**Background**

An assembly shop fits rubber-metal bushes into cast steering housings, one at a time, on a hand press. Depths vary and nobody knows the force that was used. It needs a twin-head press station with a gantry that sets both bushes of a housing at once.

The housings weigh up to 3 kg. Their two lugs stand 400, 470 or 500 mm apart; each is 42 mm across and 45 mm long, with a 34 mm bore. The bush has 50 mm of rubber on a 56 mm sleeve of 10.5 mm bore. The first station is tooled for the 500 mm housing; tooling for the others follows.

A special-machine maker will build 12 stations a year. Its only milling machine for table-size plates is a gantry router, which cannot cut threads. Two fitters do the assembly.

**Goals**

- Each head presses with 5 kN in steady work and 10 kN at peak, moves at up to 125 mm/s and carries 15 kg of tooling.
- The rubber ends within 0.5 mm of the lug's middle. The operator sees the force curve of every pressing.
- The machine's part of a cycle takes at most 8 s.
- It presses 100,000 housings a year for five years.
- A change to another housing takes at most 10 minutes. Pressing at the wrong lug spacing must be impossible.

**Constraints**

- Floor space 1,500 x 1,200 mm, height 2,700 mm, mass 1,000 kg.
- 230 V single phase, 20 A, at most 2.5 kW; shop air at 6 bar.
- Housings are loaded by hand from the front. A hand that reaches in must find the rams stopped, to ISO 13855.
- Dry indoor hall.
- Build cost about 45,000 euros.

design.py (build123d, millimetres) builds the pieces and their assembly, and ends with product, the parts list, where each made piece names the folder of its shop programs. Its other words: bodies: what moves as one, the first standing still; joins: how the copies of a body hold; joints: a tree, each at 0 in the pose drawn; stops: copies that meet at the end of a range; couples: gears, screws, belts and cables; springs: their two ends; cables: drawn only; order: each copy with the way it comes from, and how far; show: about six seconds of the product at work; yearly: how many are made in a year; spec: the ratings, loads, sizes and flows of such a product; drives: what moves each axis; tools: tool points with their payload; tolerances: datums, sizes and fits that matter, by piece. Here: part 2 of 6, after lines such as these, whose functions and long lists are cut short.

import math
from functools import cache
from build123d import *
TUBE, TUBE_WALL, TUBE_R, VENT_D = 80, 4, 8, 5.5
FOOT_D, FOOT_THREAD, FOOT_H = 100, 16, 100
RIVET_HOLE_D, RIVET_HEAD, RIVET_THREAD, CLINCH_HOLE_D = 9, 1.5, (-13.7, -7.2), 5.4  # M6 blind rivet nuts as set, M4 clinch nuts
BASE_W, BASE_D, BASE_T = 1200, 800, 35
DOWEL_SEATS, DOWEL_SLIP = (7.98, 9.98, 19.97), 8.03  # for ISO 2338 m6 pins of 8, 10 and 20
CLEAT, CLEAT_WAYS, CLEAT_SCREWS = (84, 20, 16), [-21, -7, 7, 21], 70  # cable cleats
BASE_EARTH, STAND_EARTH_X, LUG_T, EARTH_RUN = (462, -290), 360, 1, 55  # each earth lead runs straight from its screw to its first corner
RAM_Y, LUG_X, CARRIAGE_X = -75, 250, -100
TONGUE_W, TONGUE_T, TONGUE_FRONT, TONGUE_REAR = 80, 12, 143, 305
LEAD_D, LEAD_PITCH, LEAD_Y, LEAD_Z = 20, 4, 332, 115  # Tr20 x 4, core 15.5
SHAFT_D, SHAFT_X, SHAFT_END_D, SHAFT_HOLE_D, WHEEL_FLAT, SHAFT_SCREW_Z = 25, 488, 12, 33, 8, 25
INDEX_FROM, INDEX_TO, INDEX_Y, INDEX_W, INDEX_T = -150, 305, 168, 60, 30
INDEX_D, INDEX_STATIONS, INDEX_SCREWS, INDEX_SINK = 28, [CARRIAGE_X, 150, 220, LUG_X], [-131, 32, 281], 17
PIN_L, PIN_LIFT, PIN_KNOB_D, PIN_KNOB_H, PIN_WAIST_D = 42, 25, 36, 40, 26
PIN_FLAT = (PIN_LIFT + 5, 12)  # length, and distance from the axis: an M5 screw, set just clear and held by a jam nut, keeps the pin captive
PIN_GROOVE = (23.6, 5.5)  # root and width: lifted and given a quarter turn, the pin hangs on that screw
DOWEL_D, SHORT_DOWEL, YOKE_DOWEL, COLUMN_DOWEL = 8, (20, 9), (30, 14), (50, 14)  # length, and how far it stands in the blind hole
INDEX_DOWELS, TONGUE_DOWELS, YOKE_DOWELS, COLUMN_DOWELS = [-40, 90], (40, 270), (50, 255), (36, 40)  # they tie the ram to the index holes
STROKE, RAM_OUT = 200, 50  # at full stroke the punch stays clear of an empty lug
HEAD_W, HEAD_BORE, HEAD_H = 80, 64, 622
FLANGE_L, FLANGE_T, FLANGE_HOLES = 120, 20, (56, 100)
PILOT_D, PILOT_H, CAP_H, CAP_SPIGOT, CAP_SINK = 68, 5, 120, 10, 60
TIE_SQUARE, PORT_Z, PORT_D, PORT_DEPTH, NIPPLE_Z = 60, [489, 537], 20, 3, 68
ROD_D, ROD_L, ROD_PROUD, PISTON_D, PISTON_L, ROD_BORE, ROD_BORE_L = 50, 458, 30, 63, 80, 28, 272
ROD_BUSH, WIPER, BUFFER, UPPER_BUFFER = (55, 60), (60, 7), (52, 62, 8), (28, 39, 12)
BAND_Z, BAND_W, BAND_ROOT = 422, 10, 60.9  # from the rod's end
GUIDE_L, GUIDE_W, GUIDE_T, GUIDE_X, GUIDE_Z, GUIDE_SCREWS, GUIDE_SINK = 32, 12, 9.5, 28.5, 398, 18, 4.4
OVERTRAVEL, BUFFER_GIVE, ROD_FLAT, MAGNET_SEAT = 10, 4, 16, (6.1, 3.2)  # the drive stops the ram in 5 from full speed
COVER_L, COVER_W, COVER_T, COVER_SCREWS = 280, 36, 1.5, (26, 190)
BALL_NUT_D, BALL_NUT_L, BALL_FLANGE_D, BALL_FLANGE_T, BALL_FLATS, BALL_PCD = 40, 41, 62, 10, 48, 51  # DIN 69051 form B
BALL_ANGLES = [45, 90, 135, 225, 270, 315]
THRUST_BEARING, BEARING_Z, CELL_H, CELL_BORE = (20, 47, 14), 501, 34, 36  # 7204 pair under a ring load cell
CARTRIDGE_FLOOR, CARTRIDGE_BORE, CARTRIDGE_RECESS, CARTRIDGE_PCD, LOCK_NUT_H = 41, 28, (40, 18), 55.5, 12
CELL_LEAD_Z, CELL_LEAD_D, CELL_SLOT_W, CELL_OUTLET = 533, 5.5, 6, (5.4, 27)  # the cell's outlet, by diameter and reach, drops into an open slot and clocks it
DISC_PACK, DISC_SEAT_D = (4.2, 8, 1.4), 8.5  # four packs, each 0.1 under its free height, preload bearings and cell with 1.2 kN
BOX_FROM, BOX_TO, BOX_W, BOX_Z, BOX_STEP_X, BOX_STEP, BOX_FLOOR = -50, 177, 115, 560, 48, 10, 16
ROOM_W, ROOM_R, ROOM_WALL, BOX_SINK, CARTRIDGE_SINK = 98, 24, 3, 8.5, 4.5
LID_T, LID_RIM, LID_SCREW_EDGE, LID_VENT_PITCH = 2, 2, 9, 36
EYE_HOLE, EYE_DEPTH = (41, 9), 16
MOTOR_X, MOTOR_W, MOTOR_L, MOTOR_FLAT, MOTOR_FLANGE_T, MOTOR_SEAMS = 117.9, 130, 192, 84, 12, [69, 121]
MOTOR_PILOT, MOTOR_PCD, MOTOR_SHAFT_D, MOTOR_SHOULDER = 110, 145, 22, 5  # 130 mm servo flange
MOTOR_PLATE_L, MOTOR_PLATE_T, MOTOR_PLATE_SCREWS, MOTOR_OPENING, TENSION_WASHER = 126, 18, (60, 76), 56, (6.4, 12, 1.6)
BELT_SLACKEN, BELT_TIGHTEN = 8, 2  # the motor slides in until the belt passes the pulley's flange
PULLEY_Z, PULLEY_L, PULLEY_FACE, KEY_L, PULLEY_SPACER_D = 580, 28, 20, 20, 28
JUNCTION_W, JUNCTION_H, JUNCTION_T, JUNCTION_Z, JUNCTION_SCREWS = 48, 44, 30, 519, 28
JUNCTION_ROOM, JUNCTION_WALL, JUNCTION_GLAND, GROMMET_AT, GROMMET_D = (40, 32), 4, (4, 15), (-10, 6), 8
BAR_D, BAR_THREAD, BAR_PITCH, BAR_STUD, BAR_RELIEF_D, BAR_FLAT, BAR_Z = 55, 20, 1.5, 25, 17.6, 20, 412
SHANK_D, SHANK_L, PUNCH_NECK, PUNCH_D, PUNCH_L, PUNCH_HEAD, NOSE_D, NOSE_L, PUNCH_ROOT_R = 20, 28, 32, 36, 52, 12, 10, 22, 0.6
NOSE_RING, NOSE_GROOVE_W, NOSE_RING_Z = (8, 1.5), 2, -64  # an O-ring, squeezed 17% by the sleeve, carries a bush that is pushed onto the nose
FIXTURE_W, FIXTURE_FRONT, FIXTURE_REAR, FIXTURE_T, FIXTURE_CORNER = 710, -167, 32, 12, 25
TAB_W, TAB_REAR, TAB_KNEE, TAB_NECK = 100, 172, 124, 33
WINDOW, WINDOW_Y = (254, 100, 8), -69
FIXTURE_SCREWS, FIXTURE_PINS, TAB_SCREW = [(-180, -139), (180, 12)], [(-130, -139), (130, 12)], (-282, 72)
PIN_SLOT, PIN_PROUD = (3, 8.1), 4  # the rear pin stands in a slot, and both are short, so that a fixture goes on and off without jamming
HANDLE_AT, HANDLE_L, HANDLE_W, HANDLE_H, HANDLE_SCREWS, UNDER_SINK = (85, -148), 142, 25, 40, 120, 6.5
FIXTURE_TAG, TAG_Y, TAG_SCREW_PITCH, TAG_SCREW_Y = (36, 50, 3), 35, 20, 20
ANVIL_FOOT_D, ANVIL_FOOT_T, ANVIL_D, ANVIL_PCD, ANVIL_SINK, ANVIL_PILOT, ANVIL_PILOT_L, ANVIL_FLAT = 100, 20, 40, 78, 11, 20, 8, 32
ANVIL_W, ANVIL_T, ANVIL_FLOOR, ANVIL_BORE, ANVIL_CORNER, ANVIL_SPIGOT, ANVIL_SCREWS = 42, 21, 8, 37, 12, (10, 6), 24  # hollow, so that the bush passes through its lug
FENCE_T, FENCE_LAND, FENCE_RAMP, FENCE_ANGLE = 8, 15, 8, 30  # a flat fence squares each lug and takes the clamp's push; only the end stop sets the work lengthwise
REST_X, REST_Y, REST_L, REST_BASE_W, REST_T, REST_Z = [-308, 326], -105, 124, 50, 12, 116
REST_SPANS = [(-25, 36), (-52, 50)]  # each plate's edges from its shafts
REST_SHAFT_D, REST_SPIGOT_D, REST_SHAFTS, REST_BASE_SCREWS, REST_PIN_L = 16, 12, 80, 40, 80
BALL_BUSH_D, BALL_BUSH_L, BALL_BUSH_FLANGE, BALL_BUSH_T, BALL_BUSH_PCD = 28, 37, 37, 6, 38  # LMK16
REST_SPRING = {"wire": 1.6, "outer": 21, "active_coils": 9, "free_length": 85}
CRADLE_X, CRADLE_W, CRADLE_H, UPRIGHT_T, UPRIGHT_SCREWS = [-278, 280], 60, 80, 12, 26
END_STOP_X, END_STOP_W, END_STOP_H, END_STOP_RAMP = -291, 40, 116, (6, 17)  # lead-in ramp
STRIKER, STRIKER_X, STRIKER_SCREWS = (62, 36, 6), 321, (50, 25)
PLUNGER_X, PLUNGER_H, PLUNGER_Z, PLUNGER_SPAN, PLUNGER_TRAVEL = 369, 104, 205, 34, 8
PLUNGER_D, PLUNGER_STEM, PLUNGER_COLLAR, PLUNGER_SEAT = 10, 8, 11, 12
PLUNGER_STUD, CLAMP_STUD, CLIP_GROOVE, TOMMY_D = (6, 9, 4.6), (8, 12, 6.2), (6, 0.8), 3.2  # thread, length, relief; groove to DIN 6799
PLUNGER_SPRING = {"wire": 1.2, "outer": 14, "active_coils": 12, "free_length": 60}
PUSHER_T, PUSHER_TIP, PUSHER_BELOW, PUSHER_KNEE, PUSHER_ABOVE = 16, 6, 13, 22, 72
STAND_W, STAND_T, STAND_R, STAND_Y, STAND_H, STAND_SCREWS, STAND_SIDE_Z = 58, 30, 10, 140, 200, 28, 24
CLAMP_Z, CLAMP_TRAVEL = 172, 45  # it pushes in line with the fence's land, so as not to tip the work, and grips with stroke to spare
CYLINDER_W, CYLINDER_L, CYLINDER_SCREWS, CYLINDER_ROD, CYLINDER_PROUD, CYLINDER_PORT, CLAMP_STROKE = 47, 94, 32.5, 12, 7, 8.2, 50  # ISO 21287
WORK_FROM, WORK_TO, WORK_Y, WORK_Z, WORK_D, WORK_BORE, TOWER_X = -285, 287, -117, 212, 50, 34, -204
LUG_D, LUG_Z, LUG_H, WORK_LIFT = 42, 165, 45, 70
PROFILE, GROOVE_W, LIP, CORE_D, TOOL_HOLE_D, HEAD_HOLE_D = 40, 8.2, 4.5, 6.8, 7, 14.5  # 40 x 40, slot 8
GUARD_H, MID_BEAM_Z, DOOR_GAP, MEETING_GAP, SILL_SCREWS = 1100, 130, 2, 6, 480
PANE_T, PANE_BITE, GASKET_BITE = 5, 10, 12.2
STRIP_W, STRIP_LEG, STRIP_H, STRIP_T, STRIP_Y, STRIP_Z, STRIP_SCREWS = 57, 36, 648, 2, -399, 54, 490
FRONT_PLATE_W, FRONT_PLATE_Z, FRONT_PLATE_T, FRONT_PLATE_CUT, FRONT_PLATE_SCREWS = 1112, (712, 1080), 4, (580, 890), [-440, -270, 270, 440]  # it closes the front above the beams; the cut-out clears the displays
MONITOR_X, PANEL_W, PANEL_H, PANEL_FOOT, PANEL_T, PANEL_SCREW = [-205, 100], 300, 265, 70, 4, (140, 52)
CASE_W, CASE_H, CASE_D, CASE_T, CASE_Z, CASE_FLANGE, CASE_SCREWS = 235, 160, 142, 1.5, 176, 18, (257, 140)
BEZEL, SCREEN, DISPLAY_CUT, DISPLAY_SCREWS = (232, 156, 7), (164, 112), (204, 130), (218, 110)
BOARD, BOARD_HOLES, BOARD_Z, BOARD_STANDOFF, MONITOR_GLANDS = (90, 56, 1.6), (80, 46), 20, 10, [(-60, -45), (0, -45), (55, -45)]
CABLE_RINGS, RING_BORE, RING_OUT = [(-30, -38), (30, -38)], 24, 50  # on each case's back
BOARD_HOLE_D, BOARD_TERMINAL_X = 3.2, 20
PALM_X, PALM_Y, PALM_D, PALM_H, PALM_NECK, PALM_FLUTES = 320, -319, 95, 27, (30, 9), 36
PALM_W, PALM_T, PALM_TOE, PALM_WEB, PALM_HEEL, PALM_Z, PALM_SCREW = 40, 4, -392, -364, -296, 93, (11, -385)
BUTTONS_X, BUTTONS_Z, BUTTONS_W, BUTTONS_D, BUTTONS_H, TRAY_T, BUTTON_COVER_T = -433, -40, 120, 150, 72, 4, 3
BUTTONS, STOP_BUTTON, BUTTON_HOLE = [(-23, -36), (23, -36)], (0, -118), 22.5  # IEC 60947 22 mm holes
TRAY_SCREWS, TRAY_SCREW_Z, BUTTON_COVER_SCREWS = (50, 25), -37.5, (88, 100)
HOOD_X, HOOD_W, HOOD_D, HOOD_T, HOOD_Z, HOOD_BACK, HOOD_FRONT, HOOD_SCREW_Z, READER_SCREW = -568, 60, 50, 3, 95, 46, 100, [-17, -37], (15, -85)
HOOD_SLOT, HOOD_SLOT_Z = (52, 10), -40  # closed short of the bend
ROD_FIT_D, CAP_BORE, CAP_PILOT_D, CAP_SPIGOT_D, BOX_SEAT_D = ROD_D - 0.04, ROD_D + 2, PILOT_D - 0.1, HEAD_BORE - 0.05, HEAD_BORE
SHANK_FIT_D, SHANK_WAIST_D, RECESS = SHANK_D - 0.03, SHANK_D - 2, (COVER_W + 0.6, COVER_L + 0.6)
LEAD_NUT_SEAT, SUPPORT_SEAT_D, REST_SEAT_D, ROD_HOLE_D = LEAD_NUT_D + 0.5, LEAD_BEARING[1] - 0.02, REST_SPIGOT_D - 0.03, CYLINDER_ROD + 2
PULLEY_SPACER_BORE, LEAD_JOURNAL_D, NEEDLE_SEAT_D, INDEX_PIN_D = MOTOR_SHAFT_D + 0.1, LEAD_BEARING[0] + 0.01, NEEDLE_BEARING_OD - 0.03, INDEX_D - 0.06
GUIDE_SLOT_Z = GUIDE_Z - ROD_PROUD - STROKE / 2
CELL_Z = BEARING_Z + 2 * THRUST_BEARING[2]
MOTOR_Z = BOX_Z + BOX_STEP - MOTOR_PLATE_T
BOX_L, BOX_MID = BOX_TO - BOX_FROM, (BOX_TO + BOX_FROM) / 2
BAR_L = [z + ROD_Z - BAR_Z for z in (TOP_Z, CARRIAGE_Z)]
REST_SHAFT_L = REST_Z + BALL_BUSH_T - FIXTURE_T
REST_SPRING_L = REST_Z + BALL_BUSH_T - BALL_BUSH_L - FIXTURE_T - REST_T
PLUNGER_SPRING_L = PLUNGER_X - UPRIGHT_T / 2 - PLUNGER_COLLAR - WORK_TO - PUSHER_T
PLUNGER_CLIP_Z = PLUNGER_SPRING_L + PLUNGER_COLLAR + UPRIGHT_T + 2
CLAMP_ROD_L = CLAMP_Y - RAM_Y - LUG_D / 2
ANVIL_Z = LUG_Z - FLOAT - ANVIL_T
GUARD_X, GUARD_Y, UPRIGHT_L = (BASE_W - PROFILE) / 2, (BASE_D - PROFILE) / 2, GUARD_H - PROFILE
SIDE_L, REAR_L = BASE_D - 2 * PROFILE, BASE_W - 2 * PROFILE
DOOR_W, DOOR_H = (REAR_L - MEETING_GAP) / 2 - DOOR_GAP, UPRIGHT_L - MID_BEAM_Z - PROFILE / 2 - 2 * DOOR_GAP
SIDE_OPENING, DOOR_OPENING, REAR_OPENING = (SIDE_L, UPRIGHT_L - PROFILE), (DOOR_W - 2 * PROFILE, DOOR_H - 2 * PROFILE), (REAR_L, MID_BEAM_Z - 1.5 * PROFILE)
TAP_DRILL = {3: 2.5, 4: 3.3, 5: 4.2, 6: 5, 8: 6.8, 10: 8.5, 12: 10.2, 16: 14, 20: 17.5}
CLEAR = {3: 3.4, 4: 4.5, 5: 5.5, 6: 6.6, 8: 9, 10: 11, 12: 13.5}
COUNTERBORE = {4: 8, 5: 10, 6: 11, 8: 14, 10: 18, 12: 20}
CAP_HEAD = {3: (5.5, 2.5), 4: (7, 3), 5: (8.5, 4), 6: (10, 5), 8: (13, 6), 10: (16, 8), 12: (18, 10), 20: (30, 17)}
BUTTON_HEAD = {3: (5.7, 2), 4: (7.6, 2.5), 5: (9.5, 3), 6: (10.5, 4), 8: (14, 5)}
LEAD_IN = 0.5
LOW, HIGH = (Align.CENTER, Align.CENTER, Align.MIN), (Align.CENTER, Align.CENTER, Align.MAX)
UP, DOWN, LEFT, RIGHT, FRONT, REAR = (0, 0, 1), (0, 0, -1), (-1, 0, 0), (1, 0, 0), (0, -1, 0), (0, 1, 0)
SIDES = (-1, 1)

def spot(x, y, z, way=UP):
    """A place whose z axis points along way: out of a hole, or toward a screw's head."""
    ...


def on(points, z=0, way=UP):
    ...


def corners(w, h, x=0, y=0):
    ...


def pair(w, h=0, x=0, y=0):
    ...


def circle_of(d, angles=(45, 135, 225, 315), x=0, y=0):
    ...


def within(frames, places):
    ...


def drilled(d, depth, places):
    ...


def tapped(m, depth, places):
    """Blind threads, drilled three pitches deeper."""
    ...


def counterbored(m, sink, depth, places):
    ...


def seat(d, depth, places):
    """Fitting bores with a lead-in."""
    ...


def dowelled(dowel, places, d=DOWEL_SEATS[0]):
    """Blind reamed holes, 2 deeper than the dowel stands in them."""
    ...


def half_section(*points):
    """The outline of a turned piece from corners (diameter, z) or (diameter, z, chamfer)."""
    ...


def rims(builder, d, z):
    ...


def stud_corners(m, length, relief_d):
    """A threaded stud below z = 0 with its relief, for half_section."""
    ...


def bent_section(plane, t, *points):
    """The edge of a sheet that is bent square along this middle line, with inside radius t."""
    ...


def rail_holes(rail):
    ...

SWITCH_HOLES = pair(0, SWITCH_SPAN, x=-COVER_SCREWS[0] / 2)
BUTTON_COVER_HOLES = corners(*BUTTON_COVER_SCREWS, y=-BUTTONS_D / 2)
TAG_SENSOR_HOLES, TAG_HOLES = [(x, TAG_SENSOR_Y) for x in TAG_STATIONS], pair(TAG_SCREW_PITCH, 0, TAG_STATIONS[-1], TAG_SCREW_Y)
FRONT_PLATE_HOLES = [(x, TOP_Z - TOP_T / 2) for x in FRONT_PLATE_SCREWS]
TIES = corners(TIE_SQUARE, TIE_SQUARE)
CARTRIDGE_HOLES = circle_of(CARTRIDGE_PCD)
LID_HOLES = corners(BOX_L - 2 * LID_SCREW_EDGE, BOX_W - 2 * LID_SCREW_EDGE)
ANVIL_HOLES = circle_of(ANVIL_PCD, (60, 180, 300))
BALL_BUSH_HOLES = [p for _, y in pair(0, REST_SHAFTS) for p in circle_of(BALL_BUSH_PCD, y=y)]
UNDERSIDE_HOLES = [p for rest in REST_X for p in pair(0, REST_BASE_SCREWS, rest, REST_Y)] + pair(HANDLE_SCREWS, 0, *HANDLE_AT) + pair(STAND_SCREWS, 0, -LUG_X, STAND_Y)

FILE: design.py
def make_index_plate():
    with BuildPart() as plate:
        with BuildSketch() as outline:
            with Locations(((INDEX_FROM + INDEX_TO) / 2, 0)):
                Rectangle(INDEX_TO - INDEX_FROM, INDEX_W)
            chamfer(outline.vertices(), 10)
        extrude(amount=-INDEX_T)
        seat(INDEX_D, INDEX_T, [(x, 0) for x in INDEX_STATIONS])
        counterbored(8, INDEX_SINK, INDEX_T, [(x, 0) for x in INDEX_SCREWS])
        dowelled(SHORT_DOWEL, on([(x, 0) for x in INDEX_DOWELS], -INDEX_T, DOWN), DOWEL_SLIP)
    return plate.part


def make_index_pin():
    d, (root, width), low = INDEX_PIN_D, PIN_GROOVE, -(TONGUE_T + PIN_LIFT + PIN_FLAT[0]) / 2
    with BuildPart() as pin:
        revolve(half_section((0, -PIN_L), (d, -PIN_L, 3), (d, low), (root, low), (root, low + width), (d, low + width), (d, 0), (PIN_KNOB_D, 0, 0.5), (PIN_KNOB_D, 12), (PIN_WAIST_D, 12),
                             (PIN_WAIST_D, 28), (PIN_KNOB_D, 28), (PIN_KNOB_D, PIN_KNOB_H, 2), (0, PIN_KNOB_H)), Axis.Z)
        with Locations(spot(0, -PIN_FLAT[1], -(TONGUE_T + PIN_LIFT) / 2, FRONT)):
            Box(INDEX_D, PIN_FLAT[0], 3, align=LOW, mode=Mode.SUBTRACT)
    return pin.part


# ---------------------------------------------------------------- press head

def make_front_cap():
    bush_z, top = WIPER[1] + 1 - PILOT_H, CAP_H + CAP_SPIGOT
    with BuildPart() as cap:
        Box(HEAD_W, FLANGE_L, FLANGE_T, align=LOW)
        Box(HEAD_W, HEAD_W, CAP_H, align=LOW)
        revolve(half_section((0, -PILOT_H), (CAP_PILOT_D, -PILOT_H, LEAD_IN), (CAP_PILOT_D, 0), (0, 0)), Axis.Z)
        revolve(half_section((0, CAP_H), (CAP_SPIGOT_D, CAP_H), (CAP_SPIGOT_D, top, LEAD_IN), (0, top)), Axis.Z)
        seat(WIPER[0], WIPER[1] + 1, [spot(0, 0, -PILOT_H, DOWN)])
        seat(ROD_BUSH[0], ROD_BUSH[1], [spot(0, 0, bush_z, DOWN)])
        drilled(CAP_BORE, top, [(0, 0, top)])
        drilled(CLEAR[8], FLANGE_T, on(corners(*FLANGE_HOLES), FLANGE_T))
        counterbored(8, CAP_SINK, CAP_H, on(TIES, 0, DOWN))
        drilled(6, HEAD_W / 2, [spot(-HEAD_W / 2, 0, NIPPLE_Z, LEFT)])
    return cap.part


def ram_housing_section(bore=HEAD_BORE):
    with BuildSketch() as section:
        RectangleRounded(HEAD_W, HEAD_W, 1)
        Circle(bore / 2, mode=Mode.SUBTRACT)
        with Locations(*TIES):
            Circle(TAP_DRILL[8] / 2, mode=Mode.SUBTRACT)
    return section.sketch


def make_ram_housing():
    wall = (HEAD_W - HEAD_BORE) / 2
    flanks = [spot(s * HEAD_W / 2, 0, GUIDE_SLOT_Z, (s, 0, 0)) for s in SIDES]
    with BuildPart() as housing:
        extrude(Pos(0, 0, CAP_H) * ram_housing_section(), amount=BOX_Z - CAP_H)
        drilled(8, 24, on(TIES, BOX_Z) + on(TIES, CAP_H, DOWN))
        with BuildSketch(*flanks):
            RectangleRounded(*RECESS, 6)
        extrude(amount=-COVER_T, mode=Mode.SUBTRACT)
        with BuildSketch(*flanks):
            SlotOverall(STROKE + GUIDE_L + 2 * (OVERTRAVEL + BUFFER_GIVE), GUIDE_W, rotation=90)
        extrude(amount=-wall - 2, mode=Mode.SUBTRACT)
        tapped(3, 5.5, within(flanks, on(corners(*COVER_SCREWS), -COVER_T)) + within(flanks[:1], on(SWITCH_HOLES, -COVER_T)))
        junction = spot(-HEAD_W / 2, 0, JUNCTION_Z, LEFT)
        tapped(3, 6.5, within([junction], on(pair(JUNCTION_SCREWS))))
        drilled(3, wall + 1, [junction])
        drilled(CELL_LEAD_D, wall + 1, [spot(-HEAD_W / 2, 0, CELL_LEAD_Z, LEFT)])
        ports = [spot(0, -HEAD_W / 2, z, FRONT) for z in PORT_Z]
        drilled(PORT_D, PORT_DEPTH, ports)
        drilled(10, wall + 1, ports)
    return housing.part


def make_side_cover():
    """Not magnetic, as the limit switches sense through it. On the motor's side their two holes stay empty."""
    with BuildPart() as cover:
        with BuildSketch():
            RectangleRounded(COVER_W, COVER_L, 6)
        extrude(amount=-COVER_T)
        drilled(CLEAR[3], COVER_T, corners(*COVER_SCREWS) + SWITCH_HOLES)
    return cover.part


def make_ram_rod():
    neck, d = ROD_L - PISTON_L, ROD_FIT_D
    floors = [spot(s * GUIDE_X, 0, GUIDE_Z, (s, 0, 0)) for s in SIDES]
    with BuildPart() as rod:
        revolve(half_section((0, 0), (d, 0, 1.5), (d, neck), (PISTON_D, neck, 0.5), (PISTON_D, BAND_Z), (BAND_ROOT, BAND_Z), (BAND_ROOT, BAND_Z + BAND_W), (PISTON_D, BAND_Z + BAND_W),
                             (PISTON_D, ROD_L, 0.5), (0, ROD_L)), Axis.Z)
        seat(BALL_NUT_D, BALL_NUT_L + 1, [(0, 0, ROD_L)])
        drilled(ROD_BORE, ROD_BORE_L, [(0, 0, ROD_L)])
        tapped(6, 13, on(circle_of(BALL_PCD, BALL_ANGLES), ROD_L))
        drilled(BAR_THREAD, BAR_STUD + 4, [spot(0, 0, 0, DOWN)])
        drilled(BAR_THREAD - BAR_PITCH, BAR_STUD + 10, [spot(0, 0, 0, DOWN)])
        with BuildSketch(*floors):  # pockets of the guides
            SlotOverall(GUIDE_L, GUIDE_W, rotation=90)
        extrude(amount=GUIDE_T, mode=Mode.SUBTRACT)
        tapped(4, 8.5, within(floors, on(pair(0, GUIDE_SCREWS))))
        with Locations(*[spot(s * (ROD_D / 2 - 2), 0, 13, (s, 0, 0)) for s in SIDES]):  # spanner flats
            Box(ROD_D, ROD_FLAT, 3, align=LOW, mode=Mode.SUBTRACT)
    return rod.part


def make_ram_guide():
    with BuildPart() as guide:
        with BuildSketch():
            SlotOverall(GUIDE_L - 0.08, GUIDE_W - 0.08, rotation=90)
        extrude(amount=GUIDE_T)
        counterbored(4, GUIDE_SINK, GUIDE_T, on(pair(0, GUIDE_SCREWS), GUIDE_T))
        drilled(*MAGNET_SEAT, [(0, 0, GUIDE_T)])  # for the switch magnet
    return guide.part


def make_bearing_cartridge():
    _, od, width = THRUST_BEARING
    top, d = 2 * width + CELL_H - 0.4, CAP_SPIGOT_D  # short, so that the disc springs preload bearings and cell
    recess, depth = CARTRIDGE_RECESS
    with BuildPart() as cartridge:
        revolve(half_section((CARTRIDGE_BORE, -CARTRIDGE_FLOOR), (d, -CARTRIDGE_FLOOR, 1), (d, top, 0.5), (od, top, 0.5), (od, 0), (recess, 0), (recess, -depth), (CARTRIDGE_BORE, -depth)), Axis.Z)
        tapped(4, 13, on(CARTRIDGE_HOLES, top))
        drilled(CELL_LEAD_D, 14, [spot(0, -HEAD_BORE / 2, PORT_Z[0] - BEARING_Z, FRONT)])  # for the breather
        with BuildSketch(spot(-HEAD_BORE / 2, 0, top, LEFT)):  # for the cell's outlet and lead
            SlotCenterToCenter(2 * (top + BEARING_Z - CELL_LEAD_Z), CELL_SLOT_W, rotation=90)
        extrude(amount=-14, mode=Mode.SUBTRACT)
    return cartridge.part


def make_belt_housing():
    height = HEAD_H - BOX_Z
    with BuildPart() as housing:
        with Locations((BOX_MID, 0)):
            Box(BOX_L, BOX_W, height, align=LOW)
        with Locations((BOX_STEP_X, 0)):  # the motor plate slides here
            Box(BOX_L, BOX_W, BOX_STEP, align=(Align.MIN, Align.CENTER, Align.MIN), mode=Mode.SUBTRACT)
        with BuildSketch(Location((BOX_MID, 0, height))):
            RectangleRounded(BOX_L - 2 * LID_RIM, BOX_W - 2 * LID_RIM, 4.5)
        extrude(amount=-LID_T, mode=Mode.SUBTRACT)
        with BuildSketch(Location((BOX_MID, 0, BOX_FLOOR))):
            RectangleRounded(BOX_L - 2 * ROOM_WALL, ROOM_W, ROOM_R)
        extrude(amount=height, mode=Mode.SUBTRACT)
        with BuildSketch(Location((MOTOR_X + (BELT_TIGHTEN - BELT_SLACKEN) / 2, 0, BOX_FLOOR))):
            SlotCenterToCenter(BELT_SLACKEN + BELT_TIGHTEN, MOTOR_OPENING)
            with Locations(*corners(*MOTOR_PLATE_SCREWS)):
                SlotCenterToCenter(BELT_SLACKEN + BELT_TIGHTEN, CLEAR[6])
        extrude(amount=-BOX_FLOOR, mode=Mode.SUBTRACT)
        seat(BOX_SEAT_D, CELL_Z + CELL_H - BOX_Z, [spot(0, 0, 0, DOWN)])
        seat(NEEDLE_SEAT_D, BOX_FLOOR, [spot(0, 0, CELL_Z + CELL_H - BOX_Z, DOWN)])
        counterbored(8, BOX_SINK, BOX_FLOOR, on(TIES, BOX_FLOOR))
        drilled(DISC_SEAT_D, CARTRIDGE_SINK, on(CARTRIDGE_HOLES, BOX_FLOOR))
        drilled(CLEAR[4], BOX_FLOOR, on(CARTRIDGE_HOLES, BOX_FLOOR))
        tapped(4, 10, within([Pos(BOX_MID, 0)], on(LID_HOLES, height - LID_T)))
        tapped(8, EYE_DEPTH, [spot(EYE_HOLE[0], s * BOX_W / 2, EYE_HOLE[1], (0, s, 0)) for s in SIDES])  # for lifting eyes
    return housing.part


def make_belt_lid():
    w, h = BOX_L - 2 * LID_RIM - 0.6, BOX_W - 2 * LID_RIM - 0.6
    with BuildPart() as lid:
        with BuildSketch():
            RectangleRounded(w, h, 4.5)
            with GridLocations(LID_VENT_PITCH, h, 5, 2):  # vents
                Rectangle(7, 5, mode=Mode.SUBTRACT)
        extrude(amount=-LID_T)
        drilled(CLEAR[4], LID_T, LID_HOLES)
    return lid.part


def make_motor_plate():
    with BuildPart() as plate:
        with BuildSketch() as outline:
            with Locations(((MOTOR_W - MOTOR_PLATE_L) / 2, 0)):
                Rectangle(MOTOR_PLATE_L, MOTOR_W)
            chamfer(outline.vertices(), 10)
        extrude(amount=MOTOR_PLATE_T)
        seat(MOTOR_PILOT, 4, [spot(0, 0, 0, DOWN)])
        drilled(MOTOR_OPENING, MOTOR_PLATE_T, [(0, 0, MOTOR_PLATE_T)])
        drilled(8, MOTOR_PLATE_T, on(circle_of(MOTOR_PCD), MOTOR_PLATE_T))
        drilled(6, MOTOR_PLATE_T, on(corners(*MOTOR_PLATE_SCREWS), MOTOR_PLATE_T))
    return plate.part


def make_pulley_spacer():
    length = PULLEY_Z - MOTOR_Z - MOTOR_SHOULDER
    with BuildPart() as spacer:
        revolve(half_section((PULLEY_SPACER_BORE, 0), (PULLEY_SPACER_D, 0, 0.5), (PULLEY_SPACER_D, length, 0.5), (PULLEY_SPACER_BORE, length)), Axis.Z)
    return spacer.part


def make_junction_box():
    with BuildPart() as box:
        with BuildSketch():
            RectangleRounded(JUNCTION_W, JUNCTION_H, 2)
        extrude(amount=JUNCTION_T)
        with BuildSketch(Pos(0, 2)):
            RectangleRounded(*JUNCTION_ROOM, 6)
        extrude(amount=JUNCTION_T - JUNCTION_WALL, mode=Mode.SUBTRACT)
        drilled(CLEAR[3], JUNCTION_WALL, on(pair(JUNCTION_SCREWS), JUNCTION_T))
        for d, (x, z) in ((12, JUNCTION_GLAND), (GROMMET_D, GROMMET_AT)):
            drilled(d, 2 * JUNCTION_WALL, [spot(x, -JUNCTION_H / 2, z, FRONT)])
    return box.part


def tool_bar(length):
    root = BAR_RELIEF_D
    with BuildPart() as bar:
        revolve(half_section((0, 0), (BAR_D, 0, 1), (BAR_D, length, 2), (root, length), (root, length + 4), (BAR_THREAD, length + 4), (BAR_THREAD, length + BAR_STUD, 1), (0, length + BAR_STUD)), Axis.Z)
        seat(SHANK_D, SHANK_L + 3, [spot(0, 0, 0, DOWN)])  # punch socket 20 H7
        drilled(8, BAR_D / 2, [spot(0, BAR_D / 2, SHANK_L / 2, REAR)])
        with Locations(*[spot(0, s * (BAR_D - 5) / 2, length - 30, (0, s, 0)) for s in SIDES]):  # spanner flats
            Box(BAR_D, BAR_FLAT, 3, align=LOW, mode=Mode.SUBTRACT)
    return bar.part


def make_short_tool_bar():
    return tool_bar(BAR_L[0])


def make_long_tool_bar():
    return tool_bar(BAR_L[1])


def make_punch():
    d, tip, mid = SHANK_FIT_D, -PUNCH_L - NOSE_L, SHANK_L / 2
    groove = [(size, NOSE_RING_Z + s * NOSE_GROOVE_W / 2) for size, s in ((NOSE_D, -1), (NOSE_RING[0], -1), (NOSE_RING[0], 1), (NOSE_D, 1))]
    with BuildPart() as punch:
        revolve(half_section((0, tip), (NOSE_D, tip, 2), *groove, (NOSE_D, -PUNCH_L), (PUNCH_D, -PUNCH_L, 1), (PUNCH_D, PUNCH_HEAD - PUNCH_L), (PUNCH_NECK, PUNCH_HEAD + 4 - PUNCH_L), (PUNCH_NECK, 0, 0.5),
                             (d, 0), (d, mid - 4.5), (SHANK_WAIST_D, mid - 4.5), (SHANK_WAIST_D, mid + 4.5), (d, mid + 4.5), (d, SHANK_L, 1), (0, SHANK_L)), Axis.Z)
        fillet([edge for d, z in ((NOSE_D, -PUNCH_L), (d, 0)) for edge in rims(punch, d, z)], PUNCH_ROOT_R)
    return punch.part


# ---------------------------------------------------------------- fixture

def make_fixture_plate():
    x, c = FIXTURE_W / 2, FIXTURE_CORNER
    left, right = -LUG_X - TAB_W / 2, -LUG_X + TAB_W / 2
    tab = [(right - TAB_NECK, FIXTURE_REAR), (right - TAB_NECK, TAB_KNEE - TAB_NECK), (right, TAB_KNEE), (right, TAB_REAR), (left, TAB_REAR), (left, FIXTURE_REAR)]
    with BuildPart() as plate:
        with BuildSketch() as outline:
            Polygon((c - x, FIXTURE_FRONT), (x - c, FIXTURE_FRONT), (x, FIXTURE_FRONT + c), (x, FIXTURE_REAR - c), (x - c, FIXTURE_REAR), *tab, (c - x, FIXTURE_REAR), (-x, FIXTURE_REAR - c), (-x, FIXTURE_FRONT + c), align=None)
            fillet([outline.vertices().sort_by_distance(p)[0] for p in tab], 6)
            with Locations((0, WINDOW_Y)):
                RectangleRounded(*WINDOW, mode=Mode.SUBTRACT)
            with Locations(FIXTURE_PINS[1]):
                SlotCenterToCenter(*PIN_SLOT, mode=Mode.SUBTRACT)
        extrude(amount=FIXTURE_T)
        counterbored(12, UNDER_SINK, FIXTURE_T, on(FIXTURE_SCREWS, FIXTURE_T))
        counterbored(6, UNDER_SINK, FIXTURE_T, on([TAB_SCREW], FIXTURE_T))
        seat(DOWEL_SLIP, FIXTURE_T, on(FIXTURE_PINS[:1], 0, DOWN))
        seat(ANVIL_PILOT, FIXTURE_T, on(pair(2 * LUG_X, y=RAM_Y), FIXTURE_T))
        drilled(8, FIXTURE_T, on([(s * (LUG_X + u), RAM_Y + v) for s in SIDES for u, v in ANVIL_HOLES], FIXTURE_T))
        counterbored(6, UNDER_SINK, FIXTURE_T, on(UNDERSIDE_HOLES, 0, DOWN))
        tapped(4, 8, on(TAG_HOLES, FIXTURE_T))
    return plate.part


def make_fixture_tag():
    """It reaches out behind the fixture plate, over the sensor for this lug spacing."""
    w, length, t = FIXTURE_TAG
    with BuildPart() as tag:
        with BuildSketch():
            RectangleRounded(w, length, 3)
        extrude(amount=t)
        drilled(CLEAR[4], t, on(pair(TAG_SCREW_PITCH, y=TAG_SCREW_Y - TAG_Y), t))
    return tag.part


def make_pedestal():
    top, d, spigot = ANVIL_Z - FIXTURE_T, ANVIL_PILOT - 0.05, ANVIL_SPIGOT[0] - 0.1
    with BuildPart() as pedestal:
        revolve(half_section((0, -ANVIL_PILOT_L), (d, -ANVIL_PILOT_L, 0.5), (d, 0), (ANVIL_FOOT_D, 0, 0.5), (ANVIL_FOOT_D, ANVIL_FOOT_T, 0.5), (ANVIL_D, ANVIL_FOOT_T), (ANVIL_D, top, 0.5), (spigot, top),
                             (spigot, top + ANVIL_SPIGOT[1], 0.5), (0, top + ANVIL_SPIGOT[1])), Axis.Z)
        fillet(rims(pedestal, ANVIL_D, ANVIL_FOOT_T), 2)
        fillet([*rims(pedestal, spigot, top), *rims(pedestal, d, 0)], PUNCH_ROOT_R)
        with Locations((ANVIL_FLAT, 0)):  # flat beside the floating rest
            Box(ANVIL_FOOT_D, ANVIL_FOOT_D, ANVIL_FOOT_T, align=(Align.MIN, Align.CENTER, Align.MIN), mode=Mode.SUBTRACT)
        counterbored(8, ANVIL_SINK, ANVIL_FOOT_T, on(ANVIL_HOLES, ANVIL_FOOT_T))
        tapped(5, 10, on(pair(ANVIL_SCREWS), top))
    return pedestal.part


FENCE_SLOPE = [(-LUG_D / 2 - rise * math.tan(math.radians(FENCE_ANGLE)), ANVIL_T + FENCE_LAND + rise) for rise in (0, FENCE_RAMP)]


def make_anvil():
    front, top = -LUG_D / 2 - FENCE_T, FENCE_SLOPE[1][1]
    with BuildPart() as anvil:
        with BuildSketch() as outline:
            with Locations((0, front)):
                Rectangle(ANVIL_W, ANVIL_W / 2 - front, align=(Align.CENTER, Align.MIN))
            chamfer(outline.vertices(), ANVIL_CORNER)
        extrude(amount=top)
        with BuildSketch(Plane.YZ):  # the face, and the fence with its lead-in
            Polygon((ANVIL_W, top), *FENCE_SLOPE[::-1], (-LUG_D / 2, ANVIL_T), (ANVIL_W, ANVIL_T), align=None)
        extrude(amount=ANVIL_W, both=True, mode=Mode.SUBTRACT)
        drilled(ANVIL_BORE, ANVIL_T - ANVIL_FLOOR, [(0, 0, ANVIL_T)])
        seat(ANVIL_SPIGOT[0], ANVIL_FLOOR, [spot(0, 0, 0, DOWN)])
        drilled(CLEAR[5], ANVIL_FLOOR, on(pair(ANVIL_SCREWS), ANVIL_FLOOR))
    return anvil.part


def make_rest_base():
    with BuildPart() as base:
        Box(REST_BASE_W, REST_L, REST_T, align=LOW)
        chamfer(base.edges().filter_by(Axis.Z), 2)
        seat(REST_SEAT_D, REST_T, on(pair(0, REST_SHAFTS), REST_T))
        seat(DOWEL_SEATS[1], REST_T, [(0, 0, REST_T)])
        drilled(6, REST_T, on(pair(0, REST_BASE_SCREWS), REST_T))
    return base.part


def make_rest_shaft():
    with BuildPart() as shaft:
        revolve(half_section((0, 0.5), (REST_SPIGOT_D, 0.5, 0.5), (REST_SPIGOT_D, REST_T), (REST_SHAFT_D, REST_T), (REST_SHAFT_D, REST_SHAFT_L, 0.5), (0, REST_SHAFT_L)), Axis.Z)
        tapped(6, 13, [(0, 0, REST_SHAFT_L)])
    return shaft.part


def rest_plate(k, uprights, small_holes=()):
    left, right = REST_SPANS[k]
    with BuildPart() as plate:
        with Locations(((left + right) / 2, 0)):
            Box(right - left, REST_L, REST_T, align=HIGH)
        seat(BALL_BUSH_D, REST_T, pair(0, REST_SHAFTS))
        drilled(4, REST_T, BALL_BUSH_HOLES)
        drilled(CLEAR[5], REST_T, [p for x in uprights for p in pair(0, UPRIGHT_SCREWS, x - REST_X[k])])
        if small_holes:
            counterbored(4, GUIDE_SINK + 1, REST_T, small_holes)
    return plate.part


def make_left_rest_plate():
    return rest_plate(0, [CRADLE_X[0], END_STOP_X])


def make_right_rest_plate():
    return rest_plate(1, [CRADLE_X[1], PLUNGER_X], corners(*STRIKER_SCREWS, x=STRIKER_X - REST_X[1]))


def make_striker_plate():
    with BuildPart() as plate:
        with BuildSketch():
            RectangleRounded(*STRIKER[:2], 3)
        extrude(amount=-STRIKER[2])
        drilled(4, STRIKER[2], corners(*STRIKER_SCREWS))
    return plate.part


def make_cradle():
    with BuildPart() as cradle:
        Box(UPRIGHT_T, CRADLE_W, CRADLE_H, align=LOW)
        drilled(WORK_D, UPRIGHT_T, [spot(UPRIGHT_T / 2, WORK_Y - REST_Y, WORK_Z - REST_Z, RIGHT)])
        tapped(5, 10, on(pair(0, UPRIGHT_SCREWS), 0, DOWN))
    return cradle.part


def make_end_stop():
    x, (run, rise) = UPRIGHT_T / 2, END_STOP_RAMP
    with BuildPart() as stop:
        with BuildSketch(Plane.XZ):
            Polygon((-x, 0), (x, 0), (x, END_STOP_H - rise), (x - run, END_STOP_H), (-x, END_STOP_H), align=None)
        extrude(amount=END_STOP_W / 2, both=True)
        tapped(5, 10, on(pair(0, UPRIGHT_SCREWS), 0, DOWN))
    return stop.part


def make_plunger_post():
    with BuildPart() as post:
        Box(UPRIGHT_T, CRADLE_W, PLUNGER_H, align=LOW)
        seat(PLUNGER_SEAT, UPRIGHT_T, within([spot(-UPRIGHT_T / 2, 0, PLUNGER_Z - REST_Z, LEFT)], on(pair(PLUNGER_SPAN))))
        tapped(5, 10, on(pair(0, UPRIGHT_SCREWS), 0, DOWN))
    return post.part


def make_plunger_bush():
    d = PLUNGER_SEAT + 0.04
    with BuildPart() as bush:
        revolve(half_section((PLUNGER_STEM, -PLUNGER_COLLAR), (16, -PLUNGER_COLLAR, 0.5), (16, 0), (d, 0), (d, UPRIGHT_T, 0.5), (PLUNGER_STEM, UPRIGHT_T)), Axis.Z)
    return bush.part


def make_plunger_rod():
    step, d, clip = PLUNGER_SPRING_L - PLUNGER_TRAVEL, PLUNGER_STEM - 0.1, PLUNGER_CLIP_Z
    root, width = CLIP_GROOVE
    with BuildPart() as rod:
        revolve(half_section(*stud_corners(*PLUNGER_STUD), (PLUNGER_D, 0), (PLUNGER_D, step), (d, step), (d, clip), (root, clip), (root, clip + width), (d, clip + width),
                             (d, clip + 3, 0.5), (0, clip + 3)), Axis.Z)
        drilled(TOMMY_D, PLUNGER_D, [spot(0, PLUNGER_D / 2, 8, REAR)])  # for a tommy bar
    return rod.part


def make_pusher():
    with BuildPart() as pusher:
        with BuildSketch(Plane.XZ):
            Polygon((-PUSHER_T, -PUSHER_BELOW), (0, -PUSHER_BELOW), (0, PUSHER_ABOVE), (-PUSHER_TIP, PUSHER_ABOVE), (-PUSHER_T, PUSHER_KNEE), align=None)
        extrude(amount=CRADLE_W / 2, both=True)
        tapped(6, 10.5, within([spot(0, 0, 0, RIGHT)], on(pair(PLUNGER_SPAN))))
    return pusher.part


def make_clamp_stand():
    rod = spot(0, -STAND_T / 2, CLAMP_Z - FIXTURE_T, FRONT)
    with BuildPart() as stand:
        with BuildSketch():
            RectangleRounded(STAND_W, STAND_T, STAND_R)
        extrude(amount=STAND_H)
        drilled(ROD_HOLE_D, STAND_T, [rod])
        drilled(CLEAR[6], STAND_T, within([rod], on(corners(CYLINDER_SCREWS, CYLINDER_SCREWS))))
        drilled(COUNTERBORE[6], 10, within([rod], on(corners(CYLINDER_SCREWS, CYLINDER_SCREWS))))
        tapped(6, 13, on(pair(STAND_SCREWS), 0, DOWN))
        tapped(4, 8, [spot(s * STAND_W / 2, 0, STAND_SIDE_Z, (s, 0, 0)) for s in SIDES])
    return stand.part


def make_clamp_rod():
    with BuildPart() as rod:
        revolve(half_section(*stud_corners(*CLAMP_STUD), (CYLINDER_ROD, 0), (CYLINDER_ROD, CLAMP_ROD_L, 1), (0, CLAMP_ROD_L)), Axis.Z)
        drilled(TOMMY_D, CYLINDER_ROD, [spot(0, CYLINDER_ROD / 2, 12, REAR)])  # for a tommy bar
    return rod.part


# ---------------------------------------------------------------- guard

@cache
def profile_section():
    half = [(GROOVE_W / 2, 1), (GROOVE_W / 2, -LIP), (10, -LIP), (10, -7.4), (5.2, -12.2)]
    with BuildSketch() as section:
        RectangleRounded(PROFILE, PROFILE, 3)
        with PolarLocations(PROFILE / 2, 4):
            Polygon(*[(v, u) for u, v in half], *[(v, -u) for u, v in half[::-1]], align=None, mode=Mode.SUBTRACT)
        Circle(CORE_D / 2, mode=Mode.SUBTRACT)
        with GridLocations(31, 31, 2, 2):
            Rectangle(5, 5, mode=Mode.SUBTRACT)
    return section.sketch


def profile_holes(name):
    """A guard profile lies along z about its middle. Gives its length, and its end threads, key holes and screw-head holes as (diameter, depth, place, tapped)."""
    key = lambda z, way: spot(way[0] * PROFILE / 2, way[1] * PROFILE / 2, z, way)
    heads = [key(s * SILL_SCREWS / 2, REAR) for s in SIDES]
    length, ends, keys, heads = {
        "front upright": (UPRIGHT_L, [1], [key((PROFILE - UPRIGHT_L) / 2, REAR)], []),
        "rear upright": (UPRIGHT_L, [1], [key((PROFILE - UPRIGHT_L) / 2, way) for way in (REAR, RIGHT)] + [key(MID_BEAM_Z - UPRIGHT_L / 2, RIGHT)], []),
        "top beam": (BASE_W, [], [key(s * GUARD_X, way) for s in SIDES for way in (REAR, RIGHT)], []),
        "side beam": (SIDE_L, SIDES, [], []),
        "side sill": (SIDE_L, SIDES, [], heads),
        "rear beam": (REAR_L, SIDES, [], []),
        "rear sill": (REAR_L, SIDES, [], heads),
        "door stile": (DOOR_H, [], [key(s * (DOOR_H - PROFILE) / 2, RIGHT) for s in SIDES], []),
        "door bar": (DOOR_OPENING[0], SIDES, [], []),
    }[name]
    return length, [(8, 19, spot(0, 0, s * length / 2, (0, 0, s)), True) for s in ends] + [(TOOL_HOLE_D, PROFILE, p, False) for p in keys] + [(HEAD_HOLE_D, PROFILE - 9, p, False) for p in heads]


def guard_profile(name):
    length, holes = profile_holes(name)
    with BuildPart() as bar:
        extrude(profile_section(), amount=length / 2, both=True)
        for d, depth, place, _ in holes:
            drilled(d, depth, [place])
    return bar.part


def make_front_upright():
    return guard_profile("front upright")


def make_rear_upright():
    return guard_profile("rear upright")


def make_top_beam():
    return guard_profile("top beam")


def make_side_beam():
    return guard_profile("side beam")


def make_side_sill():
    return guard_profile("side sill")


def make_rear_beam():
    return guard_profile("rear beam")


def make_rear_sill():
    return guard_profile("rear sill")


def make_door_stile():
    return guard_profile("door stile")


def make_door_bar():
    return guard_profile("door bar")


def pane_outline(opening, bite):
    """Corners are cut back to clear the butt joints of the frame."""
    with BuildSketch() as outline:
        Rectangle(opening[0] + 2 * bite, opening[1] + 2 * bite)
        chamfer(outline.vertices(), 2 * GASKET_BITE + 1)
    return outline.sketch


def pane(opening, holes=()):
    with BuildPart() as sheet:
        extrude(pane_outline(opening, PANE_BITE), amount=PANE_T / 2, both=True)
        if holes:
            drilled(SHAFT_HOLE_D, PANE_T, on(holes, PANE_T / 2))
    return sheet.part


def make_left_pane():
    return pane(SIDE_OPENING)


def make_right_pane():
    return pane(SIDE_OPENING, [(LEAD_Y, LEAD_Z - GUARD_H / 2)])


def make_door_pane():
    return pane(DOOR_OPENING)


def make_rear_pane():
    return pane(REAR_OPENING)


def make_front_plate():
    """Heights count from the table top; the back lies on the top plate's front edge."""
    low, high = FRONT_PLATE_Z
    with BuildPart() as plate:
        with BuildSketch():
            with Locations((0, (low + high) / 2)):
                RectangleRounded(FRONT_PLATE_W, high - low, 5)
            with Locations((sum(MONITOR_X) / 2, high)):
                RectangleRounded(FRONT_PLATE_CUT[0], 2 * (high - FRONT_PLATE_CUT[1]), 5, mode=Mode.SUBTRACT)
        extrude(amount=FRONT_PLATE_T)
        drilled(CLEAR[6], FRONT_PLATE_T, on(FRONT_PLATE_HOLES, FRONT_PLATE_T))
    return plate.part


def make_curtain_shield():
    t = STRIP_T / 2
    with BuildPart() as shield:
        extrude(bent_section(Plane.XY, STRIP_T, (-t, STRIP_LEG), (-t, t), (-STRIP_W, t)), amount=STRIP_H / 2, both=True)
        fillet(shield.edges().filter_by(Axis.Y).group_by(Axis.X)[0], 6)
        drilled(CLEAR[5], STRIP_T, within([spot(0, -GUARD_Y - STRIP_Y, 0, RIGHT)], on(pair(0, STRIP_SCREWS))))
    return shield.part


# ---------------------------------------------------------------- operator's side

def make_monitor_panel():
    t, middle = PANEL_T / 2, spot(0, 0, CASE_Z, FRONT)
    with BuildPart() as panel:
        extrude(bent_section(Plane.YZ, PANEL_T, (PANEL_FOOT, t), (t, t), (t, PANEL_H)), amount=PANEL_W / 2, both=True)
        with BuildSketch(middle):
            RectangleRounded(*DISPLAY_CUT, 2)
        extrude(amount=-PANEL_T, mode=Mode.SUBTRACT)
        drilled(CLEAR[3], PANEL_T, within([middle], on(corners(*DISPLAY_SCREWS))))
        drilled(4, PANEL_T, within([middle], on(corners(*CASE_SCREWS))))
        drilled(CLEAR[6], PANEL_T, on(pair(2 * PANEL_SCREW[0], y=PANEL_SCREW[1]), PANEL_T))
    return panel.part


def make_monitor_case():
    t, x, brim = CASE_T / 2, (CASE_W - CASE_T) / 2, CASE_W / 2 + CASE_FLANGE
    back = spot(0, CASE_D, 0, REAR)
    with BuildPart() as case:
        extrude(bent_section(Plane.XY, CASE_T, (-brim, t), (-x, t), (-x, CASE_D - t), (x, CASE_D - t), (x, t), (brim, t)), amount=CASE_H / 2 - CASE_T, both=True)
        drilled(5.2, CASE_T, within([spot(0, 0, 0, FRONT)], on(corners(*CASE_SCREWS))))
        drilled(CLEAR[3], CASE_T, within([back], on(corners(*BOARD_HOLES, y=BOARD_Z))))
        drilled(12.3, CASE_T, within([back], on(MONITOR_GLANDS)))
    return case.part


def make_monitor_lid():
    with BuildPart() as lid:
        with BuildSketch():
            RectangleRounded(CASE_W, CASE_D, 2 * CASE_T)
        extrude(amount=CASE_T / 2, both=True)
    return lid.part

def make_amplifier_board():
    with BuildPart() as board:
        Box(*BOARD, align=LOW)
        drilled(BOARD_HOLE_D, BOARD[2], on(corners(*BOARD_HOLES), BOARD[2]))
    return board.part


def make_palm_bracket():
    t = PALM_T / 2
    with BuildPart() as bracket:
        extrude(bent_section(Plane.YZ, PALM_T, *[(y - PALM_Y, z) for y, z in ((PALM_TOE, t), (PALM_WEB, t), (PALM_WEB, PALM_Z - t), (PALM_HEEL, PALM_Z - t))]), amount=PALM_W / 2, both=True)
        fillet(bracket.edges().filter_by(Axis.Z).group_by(Axis.Y)[0], 3)
        drilled(CLEAR[4], PALM_T, on(pair(2 * PALM_SCREW[0], y=PALM_SCREW[1] - PALM_Y), PALM_T))
        drilled(BUTTON_HOLE, PALM_T, [(0, 0, PALM_Z)])
    return bracket.part


def make_button_tray():
    t = TRAY_T / 2
    with BuildPart() as tray:
        extrude(bent_section(Plane.YZ, TRAY_T, (-t, 0), (-t, t - BUTTONS_H), (t - BUTTONS_D, t - BUTTONS_H), (t - BUTTONS_D, 0)), amount=BUTTONS_W / 2, both=True)
        drilled(7, TRAY_T, within([spot(0, 0, TRAY_SCREW_Z, REAR)], on(corners(*TRAY_SCREWS))))
        drilled(5.2, TRAY_T, on(BUTTON_COVER_HOLES, -BUTTONS_H, DOWN))
        drilled(12.3, TRAY_T, [spot(0, -BUTTONS_D / 2, -BUTTONS_H, DOWN)])
    return tray.part


def make_button_cover():
    t, x = BUTTON_COVER_T / 2, (BUTTONS_W - BUTTON_COVER_T) / 2
    low = TRAY_T + t - BUTTONS_H
    with BuildPart() as cover:
        extrude(bent_section(Plane.XZ.offset(BUTTONS_D / 2), BUTTON_COVER_T, (23 - x, low), (-x, low), (-x, -t), (x, -t), (x, low), (x - 23, low)), amount=BUTTONS_D / 2 - TRAY_T - 1, both=True)
        with Locations((0, 0, -BUTTONS_H), (0, -BUTTONS_D, -BUTTONS_H)):  # room for the tray's bends
            Box(BUTTONS_W, 5 * TRAY_T, 20, align=LOW, mode=Mode.SUBTRACT)
        drilled(BUTTON_HOLE, BUTTON_COVER_T, BUTTONS + [STOP_BUTTON])
        drilled(CLINCH_HOLE_D, BUTTON_COVER_T, on(BUTTON_COVER_HOLES, low - t, DOWN))
    return cover.part


def make_reader_hood():
    t, front = HOOD_T / 2, spot(0, -HOOD_D, 0, FRONT)
    with BuildPart() as hood:
        extrude(bent_section(Plane.YZ, HOOD_T, (-t, -HOOD_BACK), (-t, -t), (t - HOOD_D, -t), (t - HOOD_D, -HOOD_FRONT)), amount=HOOD_W / 2, both=True)
        with BuildSketch(front * Pos(0, HOOD_SLOT_Z)):
            SlotOverall(*HOOD_SLOT, rotation=90)
        extrude(amount=-HOOD_T, mode=Mode.SUBTRACT)
        drilled(CLEAR[4], HOOD_T, within([front], on(pair(2 * READER_SCREW[0], y=READER_SCREW[1]))))
        drilled(CLEAR[5], HOOD_T, [spot(-GUARD_X - HOOD_X, 0, z, REAR) for z in HOOD_SCREW_Z])
    return hood.part


def coil(spring, length):
    with BuildPart() as tube:
        Cylinder(spring["outer"] / 2, length, align=LOW)
        drilled(spring["outer"] - 2 * spring["wire"], length, [(0, 0, length)])
    return tube.part


def make_rest_spring():
    return coil(REST_SPRING, REST_SPRING_L)


def make_plunger_spring():
    return coil(PLUNGER_SPRING, PLUNGER_SPRING_L)


# ---------------------------------------------------------------- standard parts

def hexagon(across_flats, z=0):
    with BuildSketch(Plane.XY.offset(z)) as outline:
        RegularPolygon(across_flats / 2, 6, major_radius=False)
    return outline.sketch


@cache
def make_screw(name):
    """ISO 4762 cap screw, ISO 7380 button head screw or ISO 4026 set screw, by its name."""
    standard, size = name.split()
    m, length = map(int, size[1:].split("x"))
    shank = [(0, -length), (m, -length, min(0.12 * m, 0.6)), (m, 0)]
    with BuildPart() as screw:
        if standard == "ISO4762":
            (head, key), top, socket = CAP_HEAD[m], m, 0.55 * m
            revolve(half_section(*shank, (head, 0), (head, top, 0.05 * head), (0, top)), Axis.Z)
        elif standard == "ISO7380":
            (head, key), top, socket = BUTTON_HEAD[m], 0.55 * m, 0.33 * m
            revolve(half_section(*shank, (head, 0), (head, 0.15 * top), (0.9 * head, 0.45 * top), (0.45 * head, top), (0, top)), Axis.Z)
        else:
            key, top, socket = m / 2, 0, 0.39 * length
            revolve(half_section(*shank, (0, 0)), Axis.Z)
        extrude(hexagon(key, top), amount=-socket, mode=Mode.SUBTRACT)
    return screw.part


def ring(bore, outside, height, edge=0):
    rim = (edge,) if edge else ()
    with BuildPart() as part:
        revolve(half_section((bore, 0), (outside, 0, *rim), (outside, height, *rim), (bore, height)), Axis.Z)
    return part.part


def hex_nut(m, across_flats, height):
    with BuildPart() as nut:
        extrude(hexagon(across_flats), amount=height)
        revolve(half_section((m, 0), (1.16 * across_flats, 0, 0.06 * across_flats), (1.16 * across_flats, height, 0.06 * across_flats), (m, height)), Axis.Z, mode=Mode.INTERSECT)
    return nut.part


def slotted_nut(m, outside, height):
    with BuildPart() as nut:
        revolve(half_section((m, 0), (outside, 0, 2.5), (outside, height, 0.5), (m, height)), Axis.Z)
        with PolarLocations(outside / 2, 4):
            Box(4, 4, height, align=LOW, mode=Mode.SUBTRACT)
    return nut.part


def dowel(d, length):
    return ring(0, d, length, d / 10)


def make_hammer_nut():
    with BuildPart() as nut:
        with BuildSketch(Plane.YZ):
            Polygon((-9.5, 0), (-9.5, -2.5), (-7, -5), (7, -5), (9.5, -2.5), (9.5, 0), align=None)
        extrude(amount=3.9, both=True)
        Box(7.8, 7.8, 2.2, align=LOW)
        Cylinder(2.5, 20, mode=Mode.SUBTRACT)
    return nut.part


def make_e_clip():
    with BuildPart() as clip:
        with BuildSketch():
            Circle(6)
            Circle(3, mode=Mode.SUBTRACT)
            Rectangle(7, 5.2, align=(Align.MIN, Align.CENTER), mode=Mode.SUBTRACT)
        extrude(amount=0.7)
    return clip.part


def make_gland():
    with BuildPart() as gland:
        revolve(half_section((0, -8), (12, -8), (12, 5.5), (16.8, 5.5), (16.8, 16), (12, 22), (0, 22)), Axis.Z)
        extrude(hexagon(15), amount=3.5)
        drilled(6.5, 30, [(0, 0, 22)])
    return gland.part


def grommet(hole, bore):
    with BuildPart() as part:
        revolve(half_section((bore, -8), (hole + 0.4, -8, 0.8), (hole + 0.4, 0), (hole + 3, 0), (hole + 3, 2, 0.8), (bore, 2)), Axis.Z)
    return part.part


def make_cable_cleat():
    with BuildPart() as cleat:
        Box(*CLEAT, align=LOW)
        drilled(9, CLEAT[1], [spot(x, CLEAT[1] / 2, CLEAT[2] / 2, REAR) for x in CLEAT_WAYS])
        drilled(CLEAR[6], CLEAT[2], on(pair(CLEAT_SCREWS), CLEAT[2]))
    return cleat.part


def make_cable_ring():
    with BuildPart() as holder:
        Box(30, 30, 3, align=LOW)
        Box(8, 8, RING_OUT, align=LOW)
        with Locations(spot(0, 0, RING_OUT, RIGHT)):
            Cylinder(RING_BORE / 2 + 2, 8)
            Cylinder(RING_BORE / 2, 8, mode=Mode.SUBTRACT)
    return holder.part


def make_rivet_nut():
    (end, start), fold = RIVET_THREAD, -TUBE_WALL - 1.5
    with BuildPart() as nut:
        revolve(half_section((6, end), (RIVET_HOLE_D, end, 0.4), (RIVET_HOLE_D, fold), (12, fold), (12, -TUBE_WALL), (RIVET_HOLE_D, -TUBE_WALL), (RIVET_HOLE_D, 0), (13, 0), (13, RIVET_HEAD),
                             (7.2, RIVET_HEAD), (7.2, start), (6, start)), Axis.Z)
    return nut.part


def make_clinch_nut():
    with BuildPart() as nut:
        revolve(half_section((4, -0.9), (CLINCH_HOLE_D, -0.9), (CLINCH_HOLE_D, 0), (7.9, 0), (7.9, 2), (4, 2)), Axis.Z)
    return nut.part


def make_earth_nut():
    with BuildPart() as nut:
        add(hex_nut(6, 10, 6))
        revolve(half_section((6, 0), (14.2, 0), (14.2, 1.1), (6, 2.6)), Axis.Z)
    return nut.part


def make_earth_lug():
    with BuildPart() as lug:
        with BuildSketch():
            Circle(6)
            Rectangle(15, 5, align=(Align.MIN, Align.CENTER))
            Circle(3.2, mode=Mode.SUBTRACT)
        extrude(amount=LUG_T)
        with Locations(spot(13, 0, 3.5, RIGHT)):
            Cylinder(3.35, 13.5, align=LOW)
    return lug.part


def make_levelling_foot():
    with BuildPart() as foot:
        revolve(half_section((0, 0), (FOOT_D, 0, 1), (FOOT_D, 10, 2), (36, 20), (FOOT_THREAD, 20), (FOOT_THREAD, FOOT_H, 1), (0, FOOT_H)), Axis.Z)
    return foot.part


def rail_section(rail, play=0):
    w, waist, h = rail[1] / 2 + play, 0.37 * rail[1] + play, rail[2]
    half = [(w, -play), (w, 0.45 * h), (waist, 0.58 * h), (waist, 0.68 * h), (w, 0.8 * h), (w, 0.86 * h + play), (waist, h + play)]
    with BuildSketch(Plane.YZ) as section:
        Polygon(*half, *[(-y, z) for y, z in half[::-1]], align=None)
    return section.sketch


def profile_rail(rail):
    with BuildPart() as part:
        extrude(rail_section(rail), amount=rail[0] / 2, both=True)
        counterbored(rail[4], rail[5], rail[2], on(rail_holes(rail), rail[2]))
    return part.part
